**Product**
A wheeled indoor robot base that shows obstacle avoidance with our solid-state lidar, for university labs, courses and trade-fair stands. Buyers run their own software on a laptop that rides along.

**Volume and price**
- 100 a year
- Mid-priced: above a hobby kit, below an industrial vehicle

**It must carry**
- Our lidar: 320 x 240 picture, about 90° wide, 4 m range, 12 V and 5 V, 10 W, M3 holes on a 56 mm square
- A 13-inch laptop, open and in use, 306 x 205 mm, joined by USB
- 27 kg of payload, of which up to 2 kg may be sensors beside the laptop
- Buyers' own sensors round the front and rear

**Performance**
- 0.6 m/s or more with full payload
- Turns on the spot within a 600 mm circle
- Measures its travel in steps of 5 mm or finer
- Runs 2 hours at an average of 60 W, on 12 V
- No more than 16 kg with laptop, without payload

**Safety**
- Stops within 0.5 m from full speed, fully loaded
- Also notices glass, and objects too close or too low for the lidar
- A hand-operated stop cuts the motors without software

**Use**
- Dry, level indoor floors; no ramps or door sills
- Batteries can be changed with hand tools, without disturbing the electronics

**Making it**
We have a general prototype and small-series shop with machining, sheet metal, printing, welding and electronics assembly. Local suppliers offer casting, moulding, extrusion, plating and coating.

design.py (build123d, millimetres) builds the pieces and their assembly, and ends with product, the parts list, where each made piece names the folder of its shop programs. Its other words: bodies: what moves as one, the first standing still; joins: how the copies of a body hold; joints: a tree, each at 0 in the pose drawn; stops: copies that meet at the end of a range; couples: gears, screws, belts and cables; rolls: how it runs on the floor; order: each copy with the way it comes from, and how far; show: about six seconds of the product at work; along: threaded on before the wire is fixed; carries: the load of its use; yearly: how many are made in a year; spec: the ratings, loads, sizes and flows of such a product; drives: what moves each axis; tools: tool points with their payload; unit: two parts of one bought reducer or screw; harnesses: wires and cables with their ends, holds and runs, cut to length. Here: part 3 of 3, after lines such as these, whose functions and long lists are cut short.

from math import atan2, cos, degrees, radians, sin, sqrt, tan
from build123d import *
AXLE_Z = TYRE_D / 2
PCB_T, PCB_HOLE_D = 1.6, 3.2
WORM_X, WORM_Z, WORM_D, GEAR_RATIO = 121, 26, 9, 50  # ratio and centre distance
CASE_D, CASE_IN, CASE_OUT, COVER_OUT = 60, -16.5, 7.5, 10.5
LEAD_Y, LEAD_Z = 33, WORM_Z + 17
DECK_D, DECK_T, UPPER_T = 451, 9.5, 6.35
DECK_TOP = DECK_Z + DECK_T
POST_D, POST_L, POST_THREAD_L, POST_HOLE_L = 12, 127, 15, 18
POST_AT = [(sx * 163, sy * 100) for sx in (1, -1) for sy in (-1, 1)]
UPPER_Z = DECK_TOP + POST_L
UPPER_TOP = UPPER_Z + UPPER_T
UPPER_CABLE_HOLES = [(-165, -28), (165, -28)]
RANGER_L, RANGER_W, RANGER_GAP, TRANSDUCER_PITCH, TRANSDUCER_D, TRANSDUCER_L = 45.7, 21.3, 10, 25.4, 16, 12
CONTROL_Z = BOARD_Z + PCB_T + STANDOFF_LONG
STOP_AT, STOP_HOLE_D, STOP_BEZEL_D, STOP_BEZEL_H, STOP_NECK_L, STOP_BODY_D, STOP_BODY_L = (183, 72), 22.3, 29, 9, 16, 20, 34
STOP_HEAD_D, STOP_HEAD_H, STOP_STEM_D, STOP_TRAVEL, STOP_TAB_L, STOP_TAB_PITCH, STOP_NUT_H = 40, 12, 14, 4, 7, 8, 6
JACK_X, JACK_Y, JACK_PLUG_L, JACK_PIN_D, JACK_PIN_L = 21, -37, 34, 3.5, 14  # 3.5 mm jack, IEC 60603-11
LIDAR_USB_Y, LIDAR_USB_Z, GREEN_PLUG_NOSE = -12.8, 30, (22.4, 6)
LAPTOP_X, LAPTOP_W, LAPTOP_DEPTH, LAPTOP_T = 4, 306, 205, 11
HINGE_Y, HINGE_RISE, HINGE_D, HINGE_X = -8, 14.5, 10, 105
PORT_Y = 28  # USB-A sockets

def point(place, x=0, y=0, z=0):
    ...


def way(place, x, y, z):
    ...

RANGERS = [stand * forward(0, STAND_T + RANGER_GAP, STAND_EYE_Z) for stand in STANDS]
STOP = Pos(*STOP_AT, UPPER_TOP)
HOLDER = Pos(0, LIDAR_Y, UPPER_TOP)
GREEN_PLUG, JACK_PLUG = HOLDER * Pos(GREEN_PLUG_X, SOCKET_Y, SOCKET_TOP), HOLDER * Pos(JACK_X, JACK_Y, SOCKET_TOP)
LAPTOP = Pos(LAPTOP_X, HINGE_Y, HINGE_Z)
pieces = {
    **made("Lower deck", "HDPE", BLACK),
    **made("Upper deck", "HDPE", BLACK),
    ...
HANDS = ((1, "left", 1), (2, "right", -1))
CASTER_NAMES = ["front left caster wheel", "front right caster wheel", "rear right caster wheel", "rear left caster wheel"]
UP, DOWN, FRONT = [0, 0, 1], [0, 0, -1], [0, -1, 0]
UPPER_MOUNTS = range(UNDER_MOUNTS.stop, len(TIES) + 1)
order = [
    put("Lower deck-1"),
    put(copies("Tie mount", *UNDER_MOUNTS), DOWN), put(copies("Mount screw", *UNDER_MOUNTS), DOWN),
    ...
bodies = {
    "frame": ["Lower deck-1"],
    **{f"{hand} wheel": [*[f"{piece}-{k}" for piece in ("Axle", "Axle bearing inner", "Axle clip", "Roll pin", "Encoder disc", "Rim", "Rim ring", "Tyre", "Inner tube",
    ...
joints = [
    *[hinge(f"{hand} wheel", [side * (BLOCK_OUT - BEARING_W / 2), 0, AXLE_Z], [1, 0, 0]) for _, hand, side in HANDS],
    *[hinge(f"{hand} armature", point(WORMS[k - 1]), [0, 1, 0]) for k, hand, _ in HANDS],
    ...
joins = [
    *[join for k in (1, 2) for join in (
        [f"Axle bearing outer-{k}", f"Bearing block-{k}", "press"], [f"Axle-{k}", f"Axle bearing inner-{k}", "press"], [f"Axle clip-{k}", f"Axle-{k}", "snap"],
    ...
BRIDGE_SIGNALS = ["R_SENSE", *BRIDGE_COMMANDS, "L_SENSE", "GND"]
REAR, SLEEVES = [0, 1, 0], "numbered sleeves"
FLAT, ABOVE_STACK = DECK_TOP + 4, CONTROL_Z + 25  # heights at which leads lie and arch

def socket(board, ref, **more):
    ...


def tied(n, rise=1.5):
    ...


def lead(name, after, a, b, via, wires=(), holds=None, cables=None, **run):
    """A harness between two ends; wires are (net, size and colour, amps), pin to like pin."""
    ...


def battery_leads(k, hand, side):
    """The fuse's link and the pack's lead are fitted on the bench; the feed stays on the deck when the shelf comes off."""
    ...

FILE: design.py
def motor_lead(k, hand, side):
    m = hand[0].upper()
    outlet = {"on": f"{hand.title()} gearcase-1", "by": "lead", "at": [side * (WORM_X + CASE_IN), LEAD_Y, AXLE_Z + LEAD_Z - 1], "out": [-side, 0, 0], "row": REAR, "pitch": 4}
    return lead(f"{hand.title()} motor", "Driver board-1", outlet, socket("Driver", f"J{k + 2}", out=REAR), [60, [side * 88, 48, FLAT + 4], "tie", 61, [side * 32, 69, FLAT + 8]],
                [(f"{m}_MOTOR_B", "AWG14 silicone blue", 5), (f"{m}_MOTOR_A", "AWG14 silicone red", 5)], {"tie": tied(k, 3.2)})


def encoder_lead(k, hand, side):
    m = hand[0].upper()
    return lead(f"{hand.title()} encoder", "Board screw-1", {"board": f"Encoder board-{k}", "ref": "J1", "keyed": SLEEVES}, socket("Control", f"J{k + 3}", keyed=SLEEVES),
                [88 + 8 * side, [side * 130, side * 12 - 4, FLAT + 10], [side * 100, -20, FLAT + 5], "tie", 95, [side * 54, -18, CONTROL_Z - 10], [side * 46, -12, ABOVE_STACK - 4]],
                [("+3V3", "AWG26 red", 0.04), (f"A>{m}_ENC_A", "AWG26 white", 0.001), (f"B>{m}_ENC_B", "AWG26 grey", 0.001), ("GND", "AWG26 black", 0.04)],
                {"tie": tied(k + 2)}, cover="twisted")


def ranger_lead(k, via, **holds):
    ranger = RANGERS[k - 1]
    header = {"on": f"Ranger board-{k}", "by": "Dupont 3", "at": point(ranger, 0, -RANGER_W / 2, -PCB_T - 1.3), "out": DOWN, "row": way(ranger, 1, 0, 0), "keyed": SLEEVES}
    return lead(f"Ranger {k}", "Small screw-24", header, socket("Control", f"J{k + 7}", keyed=SLEEVES), via,
                [("GND", "AWG24 black", 0.035), ("+5V", "AWG24 red", 0.035), (f"ECHO_{k}", "AWG24 white", 0.001)], {"tie": tied(k + 4), **holds}, cover="twisted")


def laptop_port(side):
    return {"on": "Laptop base-1", "by": "USB-A", "at": point(LAPTOP, side * LAPTOP_W / 2, PORT_Y, LAPTOP_T / 2 + 0.5 - HINGE_RISE), "out": [side, 0, 0], "row": REAR}


USB = [{"kind": "black USB cable", "d": 3.5, "from": "a", "to": "b", "amps": 0.1}]

harnesses = [
    *[harness for hand in HANDS for harness in battery_leads(*hand)],
    *[motor_lead(*hand) for hand in HANDS],
    lead("Bridge signals", "Driver board-1", socket("Driver", "J5"), socket("Control", "J3", after="Board screw-1"),
         [130, [18, -12, CONTROL_Z - 8], [44, 6, CONTROL_Z - 7], [52, 18, CONTROL_Z + 12], [42, 22, ABOVE_STACK + 3]],
         [(net, f"AWG26 {colour}", 0.005) for net, colour in zip(BRIDGE_SIGNALS, "brown orange yellow green blue violet grey black".split())]),
    lead("Logic supply", "Board screw-1", socket("Power", "J5"), socket("Control", "J1"), [125, [-36, 104, CONTROL_Z + 10], [-26, 60, ABOVE_STACK + 2]],
         [("+12V", "AWG22 red", 0.3), ("GND", "AWG22 black", 0.3), ("MOTORS_ON", "AWG22 white", 0.001)], cover="twisted"),
    *[encoder_lead(*hand) for hand in HANDS],
    lead("Motor stop", "Post screw-5", {"on": "Stop switch-1", "by": "spade 2.8", "at": point(STOP, 0, 0, -STOP_BODY_L - STOP_TAB_L), "out": DOWN, "row": [1, 0, 0], "pitch": STOP_TAB_PITCH},
         socket("Power", "J8"), [58, "post", 130, [120, 152, FLAT + 16], "tie", 58], [("+12V", "AWG22 red", 0.08), ("COIL", "AWG22 black", 0.08)],
         {"post": {"tie": "Deck post-2", "at": [POST_AT[1][0] + POST_D / 2 + 2, POST_AT[1][1], DECK_TOP + 40], "along": DOWN}, "tie": tied(14, 2)}, cover="twisted"),
    ranger_lead(1, [70, "tie", 185, [-84, -122, FLAT + 3], [-74, -160, FLAT], [-57, -186, FLAT], [-41, -165, FLAT], "inner", 145, [-38, -58, FLAT + 25], [-25, -32, ABOVE_STACK]], inner=tied(11)),
    ranger_lead(2, [145, [14, -192, FLAT + 3], [42, -186, FLAT + 14], [62, -160, FLAT + 8], "tie", 145, [32, -56, FLAT + 22], [13, -32, ABOVE_STACK]]),
    ranger_lead(3, [160, [140, -126, FLAT + 3], [115, -160, FLAT + 6], [88, -150, FLAT + 4], "tie", 140, [48, -54, FLAT + 22], [28, -31, ABOVE_STACK]]),
    lead("Lidar signal", "Post screw-5", {"on": "Lidar sensor board-1", "drawn": "Jack plug-1", "by": "jack 3", "at": point(JACK_PLUG, 0, 0, JACK_PLUG_L), "out": UP}, socket("Control", "J6"),
         [465, [10, -150, 402], [-14, -138, 403], [-37, -120, 385], [-54, -100, 354], [-83, -85, 337], [-107, -65, 307], [-134, -52, 297], [-156, -34, 272],
          [*UPPER_CABLE_HOLES[0], UPPER_Z], [-160, -36, 170], [-142, -58, FLAT + 10], "tie", 128, [-72, -48, FLAT + 14], [-58, -4, ABOVE_STACK - 6]],
         [("LIDAR_TX", "AWG24 white", 0.001), ("LIDAR_RX", "AWG24 red", 0.001), ("GND", "AWG24 black", 0.001)], {"tie": tied(8)}, cover="twisted", dressed=True),
    lead("Lidar supply", "Post screw-5", {"on": "Lidar sensor board-1", "drawn": "Terminal plug-1", "by": "pluggable 3.81 6", "at": point(GREEN_PLUG, -6, 5.5, 9), "out": REAR}, socket("Power", "J6"),
         [215, [-8, -118, 365], [-26, -104, 345], [-41, -104, 321], [-83, -94, 276], "top", 205, [-156, -42, UPPER_TOP + 9], [-165, -32, UPPER_Z], [-164, -50, 165], [-150, -72, FLAT + 10],
          "front", 148, [-70, -64, FLAT], "side", 148, [-64, 72, FLAT + 20], [-56, 135, FLAT + 36]],
         [("+5V_LIDAR", "AWG22 orange", 0.7), ("GND", "AWG22 black", 1.2), ("+12V", "AWG22 red", 0.5)],
         {"top": tied(UPPER_MOUNTS[0], 2.2), "front": tied(9, 2.2), "side": tied(10, 2.2)}, cover="grey sleeve"),
    lead("Control USB", "Laptop base-1", laptop_port(-1), socket("Control", "J2"),
         [177, [-200, 26, 266], [-194, 42, 291], [-166, 54, 290], [-152, 76, 276], [-169, 94, 262], "tie", 263, [-231, 52, 238], [-218, 42, 195], [-186, 32, 168], [-150, 24, 143], [-110, 24, 143]],
         holds={"tie": tied(UPPER_MOUNTS[2], 2)}, cables=USB, dressed=True),
    lead("Lidar USB", "Laptop base-1", laptop_port(1),
         {"on": "Lidar processor board-1", "by": "USB-C", "at": point(HOLDER, 23, LIDAR_USB_Y, LIDAR_USB_Z), "out": [1, 0, 0], "row": UP},
         [274, [213, 17, 255], [219, -9, 256], [205, -30, 263], [215, -53, 287], [204, -51, 309], [178, -45, 310], [167, -41, 290], [176, -50, 266], [156, -66, 254], "tie", 97, [80, -122, 268]], holds={"tie": tied(UPPER_MOUNTS[1], 2)}, cables=USB, dressed=True),
]

product = {
    "name": "Lidar obstacle avoidance mobile base",
    "yearly": 100,
    "pieces": pieces,
    "bodies": bodies,
    "joins": joins,
    "joints": joints,
    "stops": [{"joint": "motor stop", "at": end, "between": ["Stop button-1", "Stop switch-1"]} for end in (0, STOP_TRAVEL)],
    "couples": [{"follows": f"{hand} armature", "drive": f"{hand} wheel", "ratio": side * GEAR_RATIO, "between": [f"Motor armature-{k}", f"Worm wheel-{k}"], "unit": True}
                for k, hand, side in HANDS],
    # Torque at 5 A and stalled, speed unloaded; the rated torque is an estimate
    "drives": [{"joint": f"{hand} wheel", "by": [f"Motor can-{k}", f"Motor armature-{k}"], "rated": 1.9, "peak": 9.6, "speed": 600, "brake": False} for k, hand, _ in HANDS],
    "tools": [{"on": "Lower deck-1", "at": [0, 0, DECK_TOP], "payload_kg": 27}],
    "rolls": {"along": FRONT, "wheels": [*[[f"{hand} wheel", f"Tyre-{k}"] for k, hand, _ in HANDS], *[[name, f"Caster tyre-{n}"] for n, name in enumerate(CASTER_NAMES, 1)]]},
    "carries": [{"on": ["Lower deck-1"], "newtons": 265}, {"on": ["Upper deck-1"], "newtons": 20}],  # the upper deck takes the laptop, the lidar and 2 kg of further sensors
    "harnesses": harnesses,
    "order": order,
    "show": [{"light": True, "seconds": 0.3},
             {"move": {"roll": 120, "rear swivel": 180}, "seconds": 0.7, "steady": True},
             {"move": {"roll": 520}, "seconds": 1, "steady": True},
             {"move": {"roll": 600}, "seconds": 0.6, "steady": True},
             {"light": True, "seconds": 0.5},
             {"move": {"roll": 480, "front swivel": 180, "rear swivel": 360}, "seconds": 0.8, "steady": True},
             {"move": {"roll": 200}, "seconds": 0.9, "steady": True},
             {"move": {"roll": 360, "front swivel": 360, "rear swivel": 540}, "seconds": 0.9, "steady": True},
             {"move": {"roll": 380, "motor stop": STOP_TRAVEL}, "seconds": 0.4}],
    "spec": {"grams": 14500,
             "size": [DECK_D, None, 420], "volts": 12, "watts": 60, "run_hours": 2},
}
